We want a desk calendar organizer to give to business customers at the end of the year. It should stay on an office desk for all twelve months: the calendar, a pen, notepaper and a few business cards in one piece, with the customer's name on the front. Plan on 3,000 a year, all in one season. It's a mid-priced gift. It should feel like a present, but we're giving it away. Our colours are brown and gold.

The calendar is a title page plus twelve months, on sheets of at least 180 x 95 mm. It should lean back 20 to 35 degrees so someone in a chair can read it. Old months stay with the calendar. It mustn't collapse when somebody pokes it, so allow for a 2 N fingertip push at the top. People will also plant a hand on the end with the cards and pens, so that has to take 100 N. The name needs a clear area of at least 100 x 18 mm.

It has to take things we already buy. The memo refill is 98 x 110 mm and 9 mm high. Cards are 90 x 50 mm, ten or so. It should hold two pens, though we supply only one. The pen is 12 mm thick and 140 mm long. Its nose tapers from 9.5 mm to an 8.3 mm shoulder over about 8.5 mm, and the point is some 13 mm further on. It should lift out with one hand. Everything, pen included, ships in our gift box, which is 245 x 150 x 50 mm inside, and the customer sets it up without tools. Keep it under 500 g without the box, because we post them.

**Design reasoning**

**Getting a tall calendar into a 50 mm box**

The box decides the layout. A sheet at least 95 mm tall, leaning back 25 degrees, is already 86 mm high, so a fixed stand is out. Putting the calendar beside the notepaper fails too: 180 + 98 = 278 mm against 245. The calendar therefore stands behind and above a low tray, and folds down over it.

I make the stand from the tray's own cover, built like a book's case. Four boards, base, spine, strut and flap, lie on one piece of book cloth, which is also their hinges. The spine stands up behind the tray and is glued to it. The strut leans forward from the spine's top, and the flap is glued behind the display panel. The panel's foot stands on the tray's walls, which closes a triangle. A pair of loose legs would also fold, but they are extra pieces to lose and set up.

The tray follows from its contents. The memo well is 100.5 mm wide for the 98 mm refill, and the bay for cards and pens is equally wide. With three 3 mm walls that makes 210 mm. The 110 mm refill, 4 mm of room and two walls make 120 mm. The cover is 221 x 131.5 mm and shows as a rim at the front and sides.

The panel is 125 mm high. Its hinge to the strut lies 66 mm above the foot, and the strut measures 68 mm between hinges. Folded, the strut lies forward over the tray and the panel lies back on it, reaching 59 mm to the rear and 66 mm to the front. That brings it over the base, face up on the pen sockets, with the foot about 2 mm past the front edge.

**Boards and cloth**

The boards are 2 mm greyboard, die-cut as plain outlines, with 0.25 mm cloth on each face; only the base is lined with card of that thickness, as the tray's floor. A square fold needs twice a board and its lining, 2 x 2.25 = 4.5 mm, so I leave 5 mm between boards. The cloth is turned in 15 mm round the edges. A second cloth inside spine, strut and flap covers the raw edges of the turn-ins and gives both working hinges a second ply.

**Keeping the foot down**

The side walls drop from 27 to 20 mm at 51 mm from the front. The foot stands on the low part and the step stops it sliding forward. That isn't enough. Panel, flap and leaves weigh about 1.3 N, with their centre some 30 mm behind the foot. A rearward push P at the top, 113 mm above the foot, loads the strut with about (39 + 113P)/60 N. The strut pushes upward with 0.82 of that, so the foot lifts at roughly 0.5 N before friction. At 2 N the strut carries 4.4 N and the foot wants to rise with 2.3 N.

Magnets would hold it, but they add pieces and need pockets. Instead the divider between the two bays has a notch, leaning at the panel's 25 degrees, 4.5 mm deep and 2 mm wide for a 2.5 mm foot. It comes with the outline and costs no extra piece. Board thickness and cut scatter by about 0.25 mm, so a 2.25 mm notch could come out loose. It would still stop the foot both ways, but might hold less than I want. At 2 mm even a thin board keeps about 0.25 mm of pinch, at which I estimate that the panel takes some 9 N to dislodge, still to be tested, also after a year's pinch and the refill changes, which may flatten the board. The trial also has to show that a thick one still goes in by hand.

**Tray, deck and name**

A moulded tray would need a large tool for 3,000 a year. I laser-cut the walls, divider and deck from MDF already faced in walnut grain, the deck from 4 mm and all else from 3 mm. That asks for through cuts only, so the pieces join by fingers and tabs with 0.2 mm of play, and glue. The dark cut edges suit the brown.

The deck has a 92 x 7 mm card slot. Behind the slot only a 10 mm strip remains. Spanning 92 mm under 100 N at mid-length, even with fixed ends, it would see 1,150 Nmm on 26.7 mm³, or 43 MPa, and break. So two upright supports run under the slot's edges. They carry the deck and form an 8 mm well that keeps the cards upright. The worst place left is the front strip, 27.5 mm between front wall and support: 688 Nmm on a 50 mm palm width less two socket holes. At 3 mm that is 38.7 mm³ and gives 18 MPa. MDF this thin is rated at about 23 MPa. Under a leaning hand, 18 of 23 is too little margin, so the deck is 4 mm thick: 688 / 68.8 = 10 MPa, at the price of a second sheet to buy and cut. The deck's front edge is held to the wall by glue alone, but even the full 100 N on 50 x 4 mm is only 0.5 MPa.

The front wall has a finger cut-out with its sill 8 mm up, so a full refill stands 1 mm over it. To its right is a gold-anodised aluminium nameplate, 22 mm high and 0.5 mm thick, laser-cut and stuck on with adhesive film.

The pen sockets are the one place for a mould: small, round, two per product. They are ABS, metallized gold and lacquered. The pen rests on a 30 degree cone, too steep to wedge, with its point 8.8 mm above the floor.

**Turning the months**

The leaves are 198 x 108 mm card, die-cut and punched with one tool. Two bought twin-loop wires of five loops each, at the standard 8.47 mm pitch, bind them to panel and flap. In December the rings hold 5 mm of boards, 0.9 mm of wire and 4.55 mm of leaves, 10.45 mm in all. A 1/2 inch ring has a bore of about 10.9 mm, which leaves less than 0.5 mm to turn in. I take 9/16 inch, with 12.5 mm. The 4.8 mm holes let the rings swing back as leaves go over.

**Order of assembly**

Boards are laid on the glued cloth with 5 mm spacers, turned in, lined and pressed flat; the panel is wrapped and lined separately. The supports go into the divider, then the walls, deck, sockets and nameplate follow. The tray is glued to base and spine. The flap is glued behind the panel and the binding holes are punched through both at once, so they line up. Then the leaves go on, the wires are pressed shut, and refill and pen are added.

**Check against the brief**

- Box: met without the pull-out foot, which still has to be fitted under the base within the 50 - 41 = 9 mm of height left. Folded it is about 221 x 134 x 41 mm, and the pen lies in the 24 mm left at the side. Cards would hold the panel up if they stood in their slot, so they travel flat on the refill.
- Setting up without tools: to be tested. The panel's foot is pushed into the notch by hand, and at 2 mm a thick one may not go in.
- Mass: met by estimate, about 370 g and some 15 g for ten cards, which leaves 115 g of the 500 g for the pull-out foot. Refill, pen and wires are 98 g, boards 120, MDF 60, leaves 65, cloth 25.
- Sheets and lean: met, 198 x 108 mm against 180 x 95 mm, at 25 degrees within 20 to 35.
- Old months staying on: to be tested. The rings have room, but a leaf must tip on its holes at the end of its travel to hang behind.
- 2 N push: missed. The notch should hold the foot, subject to a trial of its fit, but the whole organizer tips back first. It weighs about 3.6 N, centred some 55 mm ahead of its rear edge, and the push acts 137 mm above the desk: 3.6 x 55 / 137 is about 1.4 N, and less as the refill is used up. With the well empty, the pen out and the old months hanging some 35 mm further back, 276 g or 2.7 N is left, centred (370 x 55 - 78 x 63 - 16 x 104 - 65 x 35) / 276 = 42 mm ahead. So the base needs a foot that pulls out 90 mm behind the spine. Lying under the base, it can raise the top by 9 mm, and then still holds 2.7 x (42 + 90) / 146 = 2.4 N. Its runners, which also have to carry the 100 N hand, its end stop and a fit that doesn't sag still have to be worked out. The model below doesn't have this foot and can't be released without it.
- 100 N hand: met by calculation with the 4 mm deck, 10 MPa against 23; at 3 mm it would be 18, too little margin.
- Refill: met, with 2.5 mm of room across and 4 mm front to rear. A full one goes in with the panel swung back.
- Cards: met. The slot's rounded ends leave 4.9 mm of thickness for 90 mm cards, and ten take about 3.5 mm.
- Pens: met for this pen, two sockets, both shaped for its nose; whether the second has to take another make is still to be asked. The supplied pen lifts out against its own 0.16 N.
- Name: met. The plate is over 120 mm long at its shorter edge and 22 mm high, against 100 x 18 mm.
- Colours: met, with brown cloth and walnut grain, and gold on plate, sockets and wires.
- Cost: not costed. Wrapping and gluing are handwork, which is where I expect the money to go. Before release I need a price for it, and the hours that 3,000 in one season take, which I haven't worked out.

Two more points stay open. A standing pen is in the path of a turning leaf, so it has to come out first, once a month; the buyer has yet to say whether that will do, or the pens need another place. The tops of the cards also reach a few millimetres into that path, because the sockets take the front of the deck and push the slot back. The leaves must be shortened to about 100 mm, still over the 95 mm asked, and tried with ten cards in the slot.

design.py (build123d, millimetres) builds the pieces and their assembly, and ends with product, the parts list, where each made piece names the folder of its shop programs. Its other words: bodies: what moves as one, the first standing still; joins: how the copies of a body hold; joints: a tree, each at 0 in the pose drawn; after: joints that move first; holds_by: the pair that keeps a setting, or hand, or load; loose: taken away before the rest moves; stops: copies that meet at the end of a range; order: each copy with the way it comes from, and how far; show: about six seconds of the product at work; slack: loose by nature, but captive; flexes: a piece that bends as the hinge; slings: cloth or cord fast to two bodies; in_place: wound, tied or threaded where it sits; carries: the load of its use; yearly: how many are made in a year; spec: the ratings, loads, sizes and flows of such a product; turn: leaves its place by turning.

FILE: design.py
"""Desk calendar on a folding easel, with a memo well, a card slot and two pen sockets."""
from math import atan2, cos, degrees, radians, tan

from build123d import *


# Cover: kraft-faced greyboard wrapped in book cloth
COVER_W = 221
COVER_D = 131.5
BOARD = 2
CLOTH = 0.25
EDGE_R, FOLD_R = 0.5, 0.75  # of the cloth, over a board's edges and at a hinge
TURN_IN = 15
TUCK = 3.5  # of a side turn-in round the board's corner, under the end turn-in
RELIEF = 0.8  # where a side turn-in's folds begin, from a hinge or a corner
SNIP = 2.6  # from a hinge to the turn-ins on its inner side
MITRE_GAP = 0.05
LINER_W, LINER_END = 209, 11  # the liners lap the turn-ins, and stay clear of the binding holes
LINER_R = 3  # of the liner across a hinge
HINGE_GAP = 5  # between two boards; a square fold takes twice a board and its lining
SPINE_H = 25.5  # up to the strut's hinge
PANEL_H = 125
FLAP_H = 59  # down to its hinge
LEAN = 25  # of the panel, from upright

# Tray: faced MDF
MDF, DECK_T = 3, 4  # the deck takes a leaning hand
TRAY_W, TRAY_D, TRAY_H = 210, 120, 27
STEP, STEP_R = 51, 2  # from the tray's front; it stops the panel's foot
LOW_H = 20  # the walls behind the step
FINGER, TAB, PLAY = 8, 22, 0.2
CUT_TOP, CUT_BOTTOM, CUT_DEPTH, CUT_R = 51, 29, 19, 5  # finger cut-out
SLOT_L, SLOT_W, SLOT_Y = 92, 7, 37.5  # takes 90 x 50 business cards
WELL_W = 8  # the card well, centred under the slot
NOTCH_H, NOTCH_R, GRIP = 4.5, 0.6, 0.5  # the divider's notch is so much narrower than the panel's foot
LUG_L, RAMP_L = 9, 8  # the lug that holds the notch, and the ramp behind it
SUNK = 0.5  # the divider's front finger stays clear of the nameplate
SOCKETS_X, SOCKET_Y = (63.5, 87), 18
DECK_HOLE = 12.1
PLATE_T, PLATE_H, PLATE_LEFT = 0.5, 22, -36.5
PLATE_R, PLATE_CORNER_R = 4, 0.5
MEMO_W, MEMO_H = 98, 9
MEMO_D, MEMO_Y = 110, 4.5

# Pen socket
FLANGE_D, FLANGE_H, RIM_H, RIM_R = 18, 3.8, 1, 1.5
CROWN_D, CROWN_R, BORE_TOP = 11.6, 0.4, 9.8
SHANK_D, SHANK_L, DRAFT = 11.8, 6, 1
RELIEF_R = 0.75  # a groove that cores out the flange round the shank
SEAT_D, SEAT_H, SEAT_ANGLE = 8.6, 1.5, 30  # the pen rests on a cone too steep to wedge

# Bought pen; heights are from the socket's mouth
PEN_D, PEN_TOP, BUTTON_D, BUTTON_H = 11.8, 115, 7, 3
PEN_FULL = (28, 86)  # where it has its full diameter
BAND_Z, BAND_H, BAND_D = 56, 2, 11.2
NOSE_L, POINT_D, NOSE_PLAY = 22, 1, 0.3
CLIP_TIP, CLIP_T, CLIP_TURN = 62, 1.2, 40
CLIP_BACK = [(-3.6, PEN_TOP), (-6.3, 92), (-6, CLIP_TIP)]  # its bow, from the side
CLIP_HALF = [(0.9, CLIP_TIP), (2.3, 100), (3.6, 109), (2.8, PEN_TOP)]  # half of its face

# Leaves and binding: 3:1 twin-loop wire of 9/16 inch
LEAF_W, LEAF_H, LEAF_T, LEAF_PITCH = 198, 108, 0.3, 0.35
MONTHS = 12
PITCH, LOOPS = 25.4 / 3, 5
GROUP_X = 6 * PITCH
HOLE_D, HOLE_DOWN = 4.8, 6.3
WIRE_D, RING_D, TWIN = 0.9, 14.3, 2.2
RING_DOWN = 0.5  # the ring's centre, under the top edge
SEAM, WIRE_ARC = 62, 338  # the seam lies close behind the flap

# Sizes that follow
COVER_T = BOARD + 2 * CLOTH
BOARD_W = COVER_W - 2 * CLOTH
SKIN_W = COVER_W - 2 * EDGE_R
SIDE_X = (TRAY_W - MDF) / 2
BAY_X, BAY_W = SIDE_X / 2, SIDE_X - MDF
DECK_D = STEP - MDF
SUPPORT_H = TRAY_H - DECK_T
SUPPORTS_Y = [SLOT_Y + side * (WELL_W + MDF) / 2 for side in (-1, 1)]
SEAT_BOTTOM = SEAT_D - 2 * SEAT_H * tan(radians(SEAT_ANGLE))
RING_R = (RING_D - WIRE_D) / 2
LOOPS_X = [(i - (LOOPS - 1) / 2) * PITCH for i in range(LOOPS)]
FROM_EDGE = (Align.CENTER, Align.MIN)

# Places. On a board, y runs along the cover and z from the cloth's skin to its turn-ins.
TRAY = Pos(0, COVER_D - COVER_T - TRAY_D, COVER_T)
FOOT_Y = STEP + EDGE_R + (COVER_T - 2 * EDGE_R) * cos(radians(LEAN))  # the foot touches the step and the low wall
FACE = TRAY * Pos(0, FOOT_Y, LOW_H + EDGE_R) * Rot(90 - LEAN, 0, 0) * Pos(0, -EDGE_R, COVER_T - EDGE_R)
PANEL = FACE * Rot(0, 180, 0)
FLAP = FACE * Pos(0, PANEL_H - FLAP_H, -2 * COVER_T)
SPINE = Pos(0, COVER_D) * Rot(90, 0, 0)
LOW_AXIS, HIGH_AXIS = Vector(0, COVER_D, SPINE_H), FLAP.position
SPAN = HIGH_AXIS - LOW_AXIS
STRUT_LEAN = degrees(atan2(-SPAN.Y, SPAN.Z))
STRUT = Pos(LOW_AXIS) * Rot(90 + STRUT_LEAN, 0, 0)
CORE = Pos(0, 0, CLOTH)
HINGES = [(STRUT, STRUT_LEAN), (FLAP, -STRUT_LEAN - LEAN)]
COURSE = [(Pos(0, EDGE_R), 0), (SPINE, FOLD_R), (STRUT, FOLD_R), (FLAP, FOLD_R), (FLAP * Pos(0, FLAP_H - EDGE_R), 0)]
LEAVES = [FACE * Pos(0, PANEL_H, i * LEAF_PITCH - LEAF_T) for i in range(MONTHS + 1, 0, -1)]
RING = FACE * Pos(0, PANEL_H - RING_DOWN, (MONTHS + 1) * LEAF_PITCH / 2 - COVER_T)
PEN = TRAY * Pos(SOCKETS_X[1], SOCKET_Y, TRAY_H + FLANGE_H) * Rot(0, 0, CLIP_TURN)


def binding_holes(top):
    return [(side * GROUP_X + x, top - HOLE_DOWN) for side in (-1, 1) for x in LOOPS_X]


def sheet(width, start, end, thickness, holes=()):
    """A flat rectangle from y = start to y = end."""
    with BuildPart() as part:
        with BuildSketch():
            with Locations((0, start)):
                Rectangle(width, end - start, align=FROM_EDGE)
            if holes:
                with Locations(*holes):
                    Circle(HOLE_D / 2, mode=Mode.SUBTRACT)
        extrude(amount=thickness)
    return part.part


def board(start, end, holes=()):
    return sheet(BOARD_W, start, end, BOARD, holes)


def make_base_board():
    return board(2 * CLOTH, COVER_D - HINGE_GAP / 2)


def make_spine_board():
    return board(HINGE_GAP / 2, SPINE_H - HINGE_GAP / 2)


def make_strut_board():
    return board(HINGE_GAP / 2, SPAN.length - HINGE_GAP / 2)


def make_flap_board():
    return board(HINGE_GAP / 2, FLAP_H - 2 * CLOTH, binding_holes(FLAP_H))


def make_panel_board():
    return board(2 * CLOTH, PANEL_H - 2 * CLOTH, binding_holes(PANEL_H))


def make_leaf():
    return sheet(LEAF_W, -LEAF_H, 0, LEAF_T, binding_holes(0))


def make_memo_pad():  # ninety loose sheets, drawn as one block
    return sheet(MEMO_W, 0, MEMO_D, MEMO_H)


def liner_course():
    """The easel liner's underside, from the spine's foot: along each board, and across each hinge."""
    # It is pasted in with the cover flat; the 1.5 of slack that this leaves in the lower hinge is drawn straight
    top = CLOTH + BOARD
    return [(Pos(0, HINGE_GAP / 2, top), 0),
            *[(SPINE.inverse() * place * Pos(0, top * tan(radians(angle / 2)), top), LINER_R) for place, angle in HINGES],
            (SPINE.inverse() * FLAP * Pos(0, FLAP_H - LINER_END, top), 0)]


def ply(course, width):
    """A layer of cloth inside a course, which lists the place and radius of each corner."""
    with BuildPart() as part:
        with BuildSketch(Plane.YZ):
            with BuildLine():
                FilletPolyline(*[(place.position.Y, place.position.Z) for place, _ in course], radius=[r for _, r in course[1:-1]])
                offset(amount=CLOTH, side=Side.LEFT)
            make_face()
        extrude(amount=width / 2, both=True)
    return part.part


def turn_in(length):
    """Cloth folded round a board's edge that lies along x."""
    return ply([(Pos(0, TURN_IN, COVER_T), 0), (Pos(0, 0, COVER_T), EDGE_R), (Pos(), EDGE_R), (Pos(0, 2 * EDGE_R), 0)], length)


def turn_ins(length, near=False, far=False):
    """The cloth round one board's edges; near and far mark its free ends."""
    tuck = ply([(Pos(0, 0, 2 * EDGE_R), 0), (Pos(), EDGE_R), (Pos(0, TUCK), 0)], COVER_T - 2 * EDGE_R)
    with BuildPart() as part:
        for side in (-1, 1):
            with Locations(Pos(side * COVER_W / 2, length / 2) * Rot(0, 0, side * 90)):
                add(turn_in(length - 2 * RELIEF))
        for end, free in ((Pos(), near), (Pos(0, length) * Rot(0, 0, 180), far)):
            if free:
                add(end * turn_in(SKIN_W))
                for side in (-1, 1):
                    add(end * Pos(side * COVER_W / 2, RELIEF - EDGE_R, COVER_T / 2) * Rot(-90, 0, side * 90) * tuck)
                    with Locations(end * Pos(side * COVER_W / 2, 0, COVER_T) * Rot(0, 0, side * 45)):
                        Box(MITRE_GAP, 2 * TURN_IN, CLOTH, align=(Align.CENTER, Align.MIN, Align.MAX), mode=Mode.SUBTRACT)
            else:  # At a hinge it is snipped to a V, since a fold can't cross a fold
                with BuildSketch(end * Plane.YZ.location):
                    Polygon((0, EDGE_R), (RELIEF, EDGE_R), (SNIP, COVER_T - EDGE_R), (SNIP, COVER_T), (0, COVER_T), align=None)
                extrude(amount=COVER_W, both=True, mode=Mode.SUBTRACT)
    return part.part


def make_cover_wrap():
    """One cloth over base, spine, strut and flap; it is their hinges."""
    with BuildPart() as part:
        add(ply(COURSE, SKIN_W))
        add([turn_ins(COVER_D, near=True), SPINE * turn_ins(SPINE_H), STRUT * turn_ins(SPAN.length), FLAP * turn_ins(FLAP_H, far=True)])
        with Locations(FLAP), Locations(*binding_holes(FLAP_H)):
            Hole(HOLE_D / 2, COVER_T)
    return part.part


def make_panel_wrap():
    with BuildPart() as part:
        add([sheet(SKIN_W, EDGE_R, PANEL_H - EDGE_R, CLOTH), turn_ins(PANEL_H, near=True, far=True)])
        with Locations(*binding_holes(PANEL_H)):
            Hole(HOLE_D / 2)
    return part.part


# Where cloth laps cloth, the press sinks it into the greyboard; both lie in one layer here
def make_easel_liner():
    """One cloth inside spine, strut and flap; it is the second ply of both hinges."""
    return ply(liner_course(), LINER_W)


def make_base_liner():  # the tray's floor
    return sheet(LINER_W, LINER_END, COVER_D - HINGE_GAP / 2, CLOTH)


def make_panel_liner():
    return sheet(LINER_W, LINER_END, PANEL_H - LINER_END, CLOTH)


def cross_wall(height):
    """Outline of the front or rear wall, with a notch for each side wall and a mortise for the divider."""
    with BuildSketch() as outline:
        Rectangle(TRAY_W, height, align=FROM_EDGE)
        with Locations((0, height / 2)), GridLocations(SIDE_X, 0, 3, 1):
            Rectangle(MDF + PLAY, FINGER + PLAY, mode=Mode.SUBTRACT)
    return outline.sketch


def make_front_wall():
    with BuildPart() as part:
        with BuildSketch() as outline:
            add(cross_wall(TRAY_H))
            with Locations((-BAY_X, TRAY_H)):
                Polygon((-CUT_TOP / 2, 0), (-CUT_BOTTOM / 2, -CUT_DEPTH), (CUT_BOTTOM / 2, -CUT_DEPTH), (CUT_TOP / 2, 0),
                        align=None, mode=Mode.SUBTRACT)
            fillet(outline.vertices().sort_by_distance((-BAY_X, TRAY_H, 0))[:4], CUT_R)
        extrude(amount=MDF)
    return part.part


def make_rear_wall():
    with BuildPart() as part:
        with BuildSketch():
            add(cross_wall(LOW_H))
        extrude(amount=MDF)
    return part.part


def side_wall(under_deck):
    """A wall from front to rear, with the step for the panel's foot and a finger at each end."""
    with BuildPart() as part:
        with BuildSketch() as outline:
            Polygon((MDF, 0), (TRAY_D - MDF, 0), (TRAY_D - MDF, LOW_H), (STEP, LOW_H), (STEP, TRAY_H), (MDF, TRAY_H), align=None)
            fillet(outline.vertices().sort_by_distance((STEP, TRAY_H, 0))[0], STEP_R)
            with Locations((MDF / 2, TRAY_H / 2), (TRAY_D - MDF / 2, LOW_H / 2)):
                Rectangle(MDF, FINGER)
            if under_deck:
                with Locations((MDF + DECK_D / 2, TRAY_H - DECK_T / 2)):
                    Rectangle(TAB + PLAY, DECK_T, mode=Mode.SUBTRACT)
        extrude(amount=MDF)
    return part.part


def make_left_wall():
    return side_wall(under_deck=False)


def make_deck_wall():  # the right wall
    return side_wall(under_deck=True)


def make_divider():  # with a notch that pinches the panel's foot and a mortise for each deck support
    foot, top = (TRAY.inverse() * FACE * Pos(0, 0, -COVER_T / 2)).position, LOW_H + NOTCH_H
    with BuildPart() as part:
        with BuildSketch() as outline:
            add(side_wall(under_deck=True).faces().sort_by(Axis.Z)[0])
            Polygon((STEP, LOW_H), (STEP + LUG_L + RAMP_L, LOW_H), (STEP + LUG_L, top), (STEP, top), align=None)
            with Locations(Pos(foot.Y, foot.Z) * Rot(0, 0, -LEAN)):
                Rectangle(COVER_T - GRIP, 2 * NOTCH_H, align=FROM_EDGE, mode=Mode.SUBTRACT)
            fillet(outline.vertices().filter_by_position(Axis.Y, top, top).sort_by(Axis.X)[-3:-1], NOTCH_R)
            with Locations(*[(y, SUPPORT_H / 2) for y in SUPPORTS_Y]):
                Rectangle(MDF + PLAY, FINGER + PLAY, mode=Mode.SUBTRACT)
            Rectangle(SUNK, TRAY_H, align=Align.MIN, mode=Mode.SUBTRACT)
        extrude(amount=MDF)
    return part.part


def make_deck():
    with BuildPart() as part:
        with BuildSketch():
            with Locations((BAY_X, MDF + DECK_D / 2)):
                Rectangle(BAY_W, DECK_D)
                Rectangle(BAY_W + 2 * MDF, TAB)
            with Locations((BAY_X, SLOT_Y)):
                SlotOverall(SLOT_L, SLOT_W, mode=Mode.SUBTRACT)
            with Locations(*[(x, SOCKET_Y) for x in SOCKETS_X]):
                Circle(DECK_HOLE / 2, mode=Mode.SUBTRACT)
        extrude(amount=DECK_T)
    return part.part


def make_deck_support():  # front and rear wall of the card well, which carry the deck
    with BuildPart() as part:
        with BuildSketch():
            Rectangle(BAY_W, SUPPORT_H, align=FROM_EDGE)
            with Locations((-(BAY_W + MDF) / 2, SUPPORT_H / 2)):
                Rectangle(MDF, FINGER)
        extrude(amount=MDF)
    return part.part


def make_nameplate():
    """Its left end runs parallel to the finger cut-out."""
    slant = PLATE_H * (CUT_TOP - CUT_BOTTOM) / 2 / CUT_DEPTH
    right = TRAY_W / 2 - MDF
    with BuildPart() as part:
        with BuildSketch() as outline:
            Polygon((PLATE_LEFT, 0), (right, 0), (right, PLATE_H), (PLATE_LEFT + slant, PLATE_H), align=None)
            shoulder, *corners = outline.vertices().sort_by_distance((PLATE_LEFT + slant, PLATE_H, 0))
            fillet(corners, PLATE_CORNER_R)
            fillet(outline.vertices().sort_by_distance(shoulder)[0], PLATE_R)
        extrude(amount=PLATE_T)
    return part.part


def make_socket():
    """A domed collar on a shank; z = 0 lies on the deck."""
    draft = tan(radians(DRAFT))
    with BuildPart() as part:
        with BuildSketch(Plane.XZ) as section:
            Polygon((SEAT_BOTTOM / 2, -SHANK_L), (SHANK_D / 2 - SHANK_L * draft, -SHANK_L), (SHANK_D / 2, 0), (FLANGE_D / 2, 0),
                    (FLANGE_D / 2 - RIM_H * draft, RIM_H), (CROWN_D / 2, FLANGE_H), (BORE_TOP / 2, FLANGE_H),
                    (SEAT_D / 2, SEAT_H - SHANK_L), align=None)
            fillet(section.vertices().group_by(Axis.Y)[-2], RIM_R)
            fillet(section.vertices().group_by(Axis.Y)[-1], CROWN_R)
            with Locations((SHANK_D / 2 + RELIEF_R, 0)):
                Circle(RELIEF_R, mode=Mode.SUBTRACT)
        revolve(axis=Axis.Z)
    return part.part


def on_ring(x, angle, ahead=0):
    """A point of the binding wire; ahead runs along the ring's tangent."""
    return (Rot(angle, 0, 0) * Pos(x, -RING_R, -ahead)).position


def make_wire():
    """One wire, bent into twin loops about the x axis that straight runs join at the seam."""
    r, tip = TWIN / 2, SEAM + WIRE_ARC
    with BuildPart() as part:
        with BuildLine() as path:
            for x in LOOPS_X:
                for side in (-1, 1):
                    run = Line(on_ring(x + side * PITCH / 2, SEAM, -r), on_ring(x + side * TWIN, SEAM, -r))
                    TangentArc(run @ 1, on_ring(x + side * r, SEAM), tangent=run % 1)
                    ThreePointArc(*[on_ring(x + side * r, angle) for angle in (SEAM, SEAM + 180, tip)])
                ThreePointArc(on_ring(x - r, tip), on_ring(x, tip, r), on_ring(x + r, tip))
        with BuildSketch(Plane(on_ring(LOOPS_X[0] - PITCH / 2, SEAM, -r), z_dir=(1, 0, 0))):
            Circle(WIRE_D / 2)
        sweep(path=path.wire())
    return part.part


def make_pen():
    """Bought ballpoint; z = 0 lies at the socket's mouth."""
    r, (low, high) = PEN_D / 2, PEN_FULL
    mouth, bottom = (BORE_TOP - NOSE_PLAY) / 2, -FLANGE_H - SHANK_L
    shoulder = bottom + SEAT_H - NOSE_PLAY / 2 / tan(radians(SEAT_ANGLE))
    with BuildPart() as part:
        with BuildSketch(Plane.XZ):
            with BuildLine():
                Polyline((BUTTON_D / 2, PEN_TOP), (0, PEN_TOP), (0, -NOSE_L), (POINT_D / 2, -NOSE_L),
                         (SEAT_BOTTOM / 2, bottom), ((SEAT_D - NOSE_PLAY) / 2, shoulder), (mouth, 0))
                TangentArc((r, low), (mouth, 0), tangent=(0, -1))
                Line((r, low), (r, high))
                TangentArc((r, high), (BUTTON_D / 2, PEN_TOP), tangent=(0, 1))
            make_face()
            with Locations((BAND_D / 2, BAND_Z)):
                Rectangle(r, BAND_H, align=Align.MIN, mode=Mode.SUBTRACT)
        revolve(axis=Axis.Z)
    return part.part


def make_pen_clip():
    """The bought pen's end button and its bowed, tapering clip."""
    with BuildPart() as part:
        with BuildSketch(Plane.YZ):
            with BuildLine():
                back = ThreePointArc(*CLIP_BACK)
                front = ThreePointArc(*[(y - CLIP_T, z) for y, z in CLIP_BACK])
                Line(back @ 0, front @ 0)
                Line(back @ 1, front @ 1)
            make_face()
        extrude(amount=PEN_D / 2, both=True)
        with BuildSketch(Plane.XZ):
            Polygon(*CLIP_HALF, *[(-x, z) for x, z in CLIP_HALF[::-1]], align=None)
        extrude(amount=PEN_D, mode=Mode.INTERSECT)
        with Locations((0, 0, PEN_TOP)):
            Box(2 * CLIP_HALF[-1][0], CLIP_T - CLIP_BACK[0][0], CLIP_T / 2, align=(Align.CENTER, Align.MAX, Align.MIN))
            Cylinder(BUTTON_D / 2, BUTTON_H, align=(Align.CENTER, Align.CENTER, Align.MIN))
        fillet(part.edges().sort_by(Axis.Z)[-1], BUTTON_H / 3)
    return part.part


if __name__ == "__main__":
    across, lengthwise = Rot(90, 0, 0), Plane.YZ.offset(-MDF / 2).location
    leaf, support, socket, wire = make_leaf(), make_deck_support(), make_socket(), make_wire()
    assembly = Compound(children=[
        Pos() * make_cover_wrap(),  # Cover wrap-1
        SPINE * make_easel_liner(),  # Easel liner-1
        CORE * Pos(0, 0, BOARD) * make_base_liner(),  # Base liner-1
        CORE * make_base_board(),  # Base board-1
        SPINE * CORE * make_spine_board(),  # Spine board-1
        STRUT * CORE * make_strut_board(),  # Strut board-1
        FLAP * CORE * make_flap_board(),  # Flap board-1
        PANEL * make_panel_wrap(),  # Panel wrap-1
        PANEL * CORE * make_panel_board(),  # Panel board-1
        PANEL * CORE * Pos(0, 0, BOARD) * make_panel_liner(),  # Panel liner-1
        TRAY * Pos(0, MDF) * across * make_front_wall(),  # Front wall-1
        TRAY * Pos(0, TRAY_D) * across * make_rear_wall(),  # Rear wall-1
        TRAY * Pos(-SIDE_X, 0) * lengthwise * make_left_wall(),  # Left wall-1
        TRAY * lengthwise * make_divider(),  # Divider-1
        TRAY * Pos(SIDE_X, 0) * lengthwise * make_deck_wall(),  # Deck wall-1
        TRAY * Pos(0, 0, SUPPORT_H) * make_deck(),  # Deck-1
        *[TRAY * Pos(BAY_X, y + MDF / 2) * across * support for y in SUPPORTS_Y],  # Deck support
        TRAY * Pos(0, 0, (TRAY_H - PLATE_H) / 2) * across * make_nameplate(),  # Nameplate-1
        *[TRAY * Pos(x, SOCKET_Y, TRAY_H) * socket for x in SOCKETS_X],  # Socket
        TRAY * Pos(-BAY_X, MEMO_Y) * make_memo_pad(),  # Memo pad-1
        LEAVES[0] * leaf,  # Title leaf-1
        *[place * leaf for place in LEAVES[1:]],  # Date leaf
        *[RING * Pos(side * GROUP_X, 0) * wire for side in (-1, 1)],  # Wire
        PEN * make_pen(),  # Pen-1
        PEN * make_pen_clip(),  # Pen clip-1
    ])


def made(material, finish, *names):
    return {name: {"folder": name.lower().replace(" ", "_"), "material": material, "finish": finish} for name in names}


def glued(copy, *others):
    return [[copy, other, "glue"] for other in others]


def put(way, *copies):
    return {"put": list(copies), "from": way, "travel": 15}


BOARDS = ["Base board-1", "Spine board-1", "Strut board-1", "Flap board-1"]
SUPPORTS = ["Deck support-1", "Deck support-2"]
BLOCK = ["Title leaf-1", *[f"Date leaf-{i + 1}" for i in range(MONTHS)]]
PAGES = ["title", *[f"month {i + 1}" for i in range(MONTHS)]]
X, Y, Z = Vector(1, 0, 0), Vector(0, 1, 0), Vector(0, 0, 1)

OUT, UP, UNDER = Plane(FACE).z_dir, Plane(FACE).y_dir, Plane(STRUT).z_dir
OPENED, RAISED, LAID = -134, -35, 50.9  # the strut: swung back to the desk, upright, and folded until the panel lies on the sockets
FOLDED, IN_LINE = -117.4, STRUT_LEAN + LEAN  # the panel: folded back on the strut, and in line with it
PEN_LIFT = 200
PEN_NAME = f"ballpoint desk pen 12 x 140, nose {BORE_TOP - NOSE_PLAY:g} tapering to a shoulder of {SEAT_D - NOSE_PLAY:g}"
HOLES = (FACE * Pos(0, PANEL_H - HOLE_DOWN, -COVER_T)).position  # the rings swing in the panel's holes
INNER_AXIS = (LEAVES[-1] * Pos(0, 0.2, LEAF_T / 2)).position  # the last leaf turns about its top edge, the title about the ring's centre
LIFTED, TURNED, SWUNG = 160, 212, 44  # a leaf on the rings: upright, and over the top; the rings follow it back

product = {
    "name": "Desk calendar organizer",
    "yearly": 3000,

    "pieces": {
        **made("card", "#96744c card", "Base board", "Spine board", "Strut board", "Flap board", "Panel board"),
        **made("fabric", "#a57a48 fabric", "Cover wrap", "Easel liner", "Panel wrap", "Panel liner"),
        **made("card", "#a57a48 card", "Base liner"),
        # The MDF comes faced with a walnut-grain foil, and its cut edges are dark
        **made("MDF", "walnut", "Front wall", "Rear wall", "Left wall", "Divider", "Deck wall", "Deck", "Deck support"),
        **made("aluminium 5052-H32", "gold", "Nameplate"),  # anodised and dyed
        **made("ABS", "gold", "Socket"),  # metallized in a vacuum, under a clear lacquer
        "Wire": {"bought": "twin-loop binding wire 3:1, 9/16 inch, 5 loops, gold nylon coat", "material": "steel", "finish": "brass", "grams": 2.2},
        "Memo pad": {"bought": "memo paper refill 98 x 110, 90 sheets of 80 g/m2", "material": "paper", "finish": "white card", "grams": 78},
        "Title leaf": {"folder": "leaf", "material": "card", "finish": "#e3bd55 card"},
        "Date leaf": {"folder": "leaf", "material": "card", "finish": "white card"},
        # One bought pen, whose clip and button don't move on it
        "Pen": {"bought": PEN_NAME, "material": "ABS", "finish": "#2b2a2c matt paint", "grams": 14},
        "Pen clip": {"bought": PEN_NAME, "material": "ABS", "finish": "black plastic", "grams": 2},
    },
    "bodies": {
        "frame": ["Base board-1"],
        "strut": ["Strut board-1"],
        "panel": ["Flap board-1", "Panel wrap-1", "Panel board-1", "Panel liner-1"],
        "wires": ["Wire-1", "Wire-2"],
        "pen": ["Pen-1", "Pen clip-1"],
        **{page: [copy] for page, copy in zip(PAGES, BLOCK)},
    },
    "joins": [
        *glued("Cover wrap-1", *BOARDS, "Panel wrap-1", "Front wall-1", "Rear wall-1", "Left wall-1", "Deck wall-1"),
        *glued("Easel liner-1", *BOARDS[1:], "Panel liner-1", "Rear wall-1"),
        *glued("Base liner-1", "Base board-1", "Rear wall-1", "Divider-1", *SUPPORTS),
        *glued("Panel board-1", "Panel wrap-1", "Panel liner-1"),
        *glued("Front wall-1", "Left wall-1", "Divider-1", "Deck wall-1", "Deck-1"),
        *glued("Nameplate-1", "Front wall-1"),  # by its adhesive film
        *glued("Rear wall-1", "Left wall-1", "Divider-1", "Deck wall-1"),
        *glued("Divider-1", *SUPPORTS), *glued("Deck wall-1", *SUPPORTS),
        *glued("Deck-1", "Divider-1", "Deck wall-1", *SUPPORTS, "Socket-1", "Socket-2"),
        ["Memo pad-1", "Base liner-1", "rests"],
    ],
    "joints": [
        {"name": "pen", "type": "slide", "on": "frame", "moves": "pen", "at": PEN.position, "axis": Z, "range": [0, PEN_LIFT], "loose": True},
        # The panel's foot stands in the steps of the side walls, and the divider's notch pinches it
        {"name": "strut", "type": "hinge", "on": "frame", "moves": "strut", "at": LOW_AXIS, "axis": X, "range": [OPENED, LAID],
         "after": {"panel": FOLDED}, "flexes": "Cover wrap-1", "holds_by": ["Panel wrap-1", "Divider-1"]},
        {"name": "panel", "type": "hinge", "on": "strut", "moves": "panel", "at": HIGH_AXIS, "axis": X, "range": [FOLDED, IN_LINE],
         "after": {"strut": RAISED}, "flexes": "Cover wrap-1", "holds_by": ["Panel wrap-1", "Divider-1"]},
        # The rings float in the holes, and each leaf rides round them. It then tips on its own holes and hangs
        # behind, 327 degrees in all; the hinges give the first 256
        {"name": "wires", "type": "hinge", "on": "panel", "moves": "wires", "at": HOLES, "axis": -X, "slack": True},
        *[{"name": page, "type": "hinge", "on": "wires", "moves": page, "at": RING.position + (INNER_AXIS - RING.position) * i / MONTHS,
           "axis": -X, "slack": True, "after": dict.fromkeys(PAGES[:i], LIFTED)} for i, page in enumerate(PAGES)],
    ],
    "slings": [["Easel liner-1", "frame", "strut"], ["Easel liner-1", "strut", "panel"]],
    "stops": [
        {"joint": "strut", "at": LAID, "between": ["Panel liner-1", "Socket-2"]},
        {"joint": "panel", "at": FOLDED, "between": ["Wire-2", "Strut board-1"]},
        {"joint": "panel", "at": IN_LINE, "between": ["Panel wrap-1", "Strut board-1"]},
    ],
    "order": [
        # Boards are laid on the flat cloth, which is then turned in round them, and the cover lies open
        # while it is fitted out; here each goes into its folded wrap, with the easel standing
        {"put": ["Cover wrap-1"]}, put(Z, "Base board-1"), put(-Y, "Spine board-1"), put(UNDER, "Strut board-1"), put(OUT, "Flap board-1"),
        put(Z, "Base liner-1"), put(OUT, "Easel liner-1"),
        {"group": "tray", "steps": [
            {"put": ["Divider-1"]}, put(X, *SUPPORTS), put(X, "Deck wall-1"), put(-Y, "Front wall-1"), put(Y, "Rear wall-1"),
            put(-X, "Left wall-1"), put(Z, "Deck-1"), put(Z, "Socket-1", "Socket-2"), put(-Y, "Nameplate-1")]},
        {"put": ["@tray"], "from": -Y, "travel": COVER_D},
        {"put": ["Memo pad-1"], "from": [0, -4, 1], "travel": TRAY_D,
         "turn": {"at": (TRAY * Pos(0, MEMO_Y + MEMO_D)).position, "axis": -X, "angle": 14.5}},
        {"group": "panel", "steps": [{"put": ["Panel wrap-1"]}, put(-OUT, "Panel board-1"), put(-OUT, "Panel liner-1")]},
        {"put": ["@panel"], "from": UP, "travel": PANEL_H},
        *[put(OUT, copy) for copy in BLOCK[::-1]],
        {"put": ["Wire-1", "Wire-2"], "in_place": "opened"},  # they come as an open C and are pressed shut
        {"put": ["Pen-1", "Pen clip-1"], "from": Z, "travel": 2 * NOSE_L},
    ],
    "carries": [{"on": ["Deck-1"], "newtons": 100}],  # a hand that leans on the deck
    "spec": {"size": [COVER_W, COVER_D, None]},
    "show": [
        {"move": {"pen": PEN_LIFT}, "seconds": 0.8},
        {"move": {"title": LIFTED}, "seconds": 1},
        {"move": {"month 1": LIFTED}, "seconds": 0.8},
        {"move": dict.fromkeys(PAGES, LIFTED), "seconds": 0.8},
        {"move": {**dict.fromkeys(PAGES, TURNED), "wires": SWUNG}, "seconds": 0.8},
        {"move": {**dict.fromkeys(PAGES, LIFTED), "wires": 0}, "seconds": 0.6},
        {"move": dict.fromkeys(PAGES, 0), "seconds": 1},
    ],
}
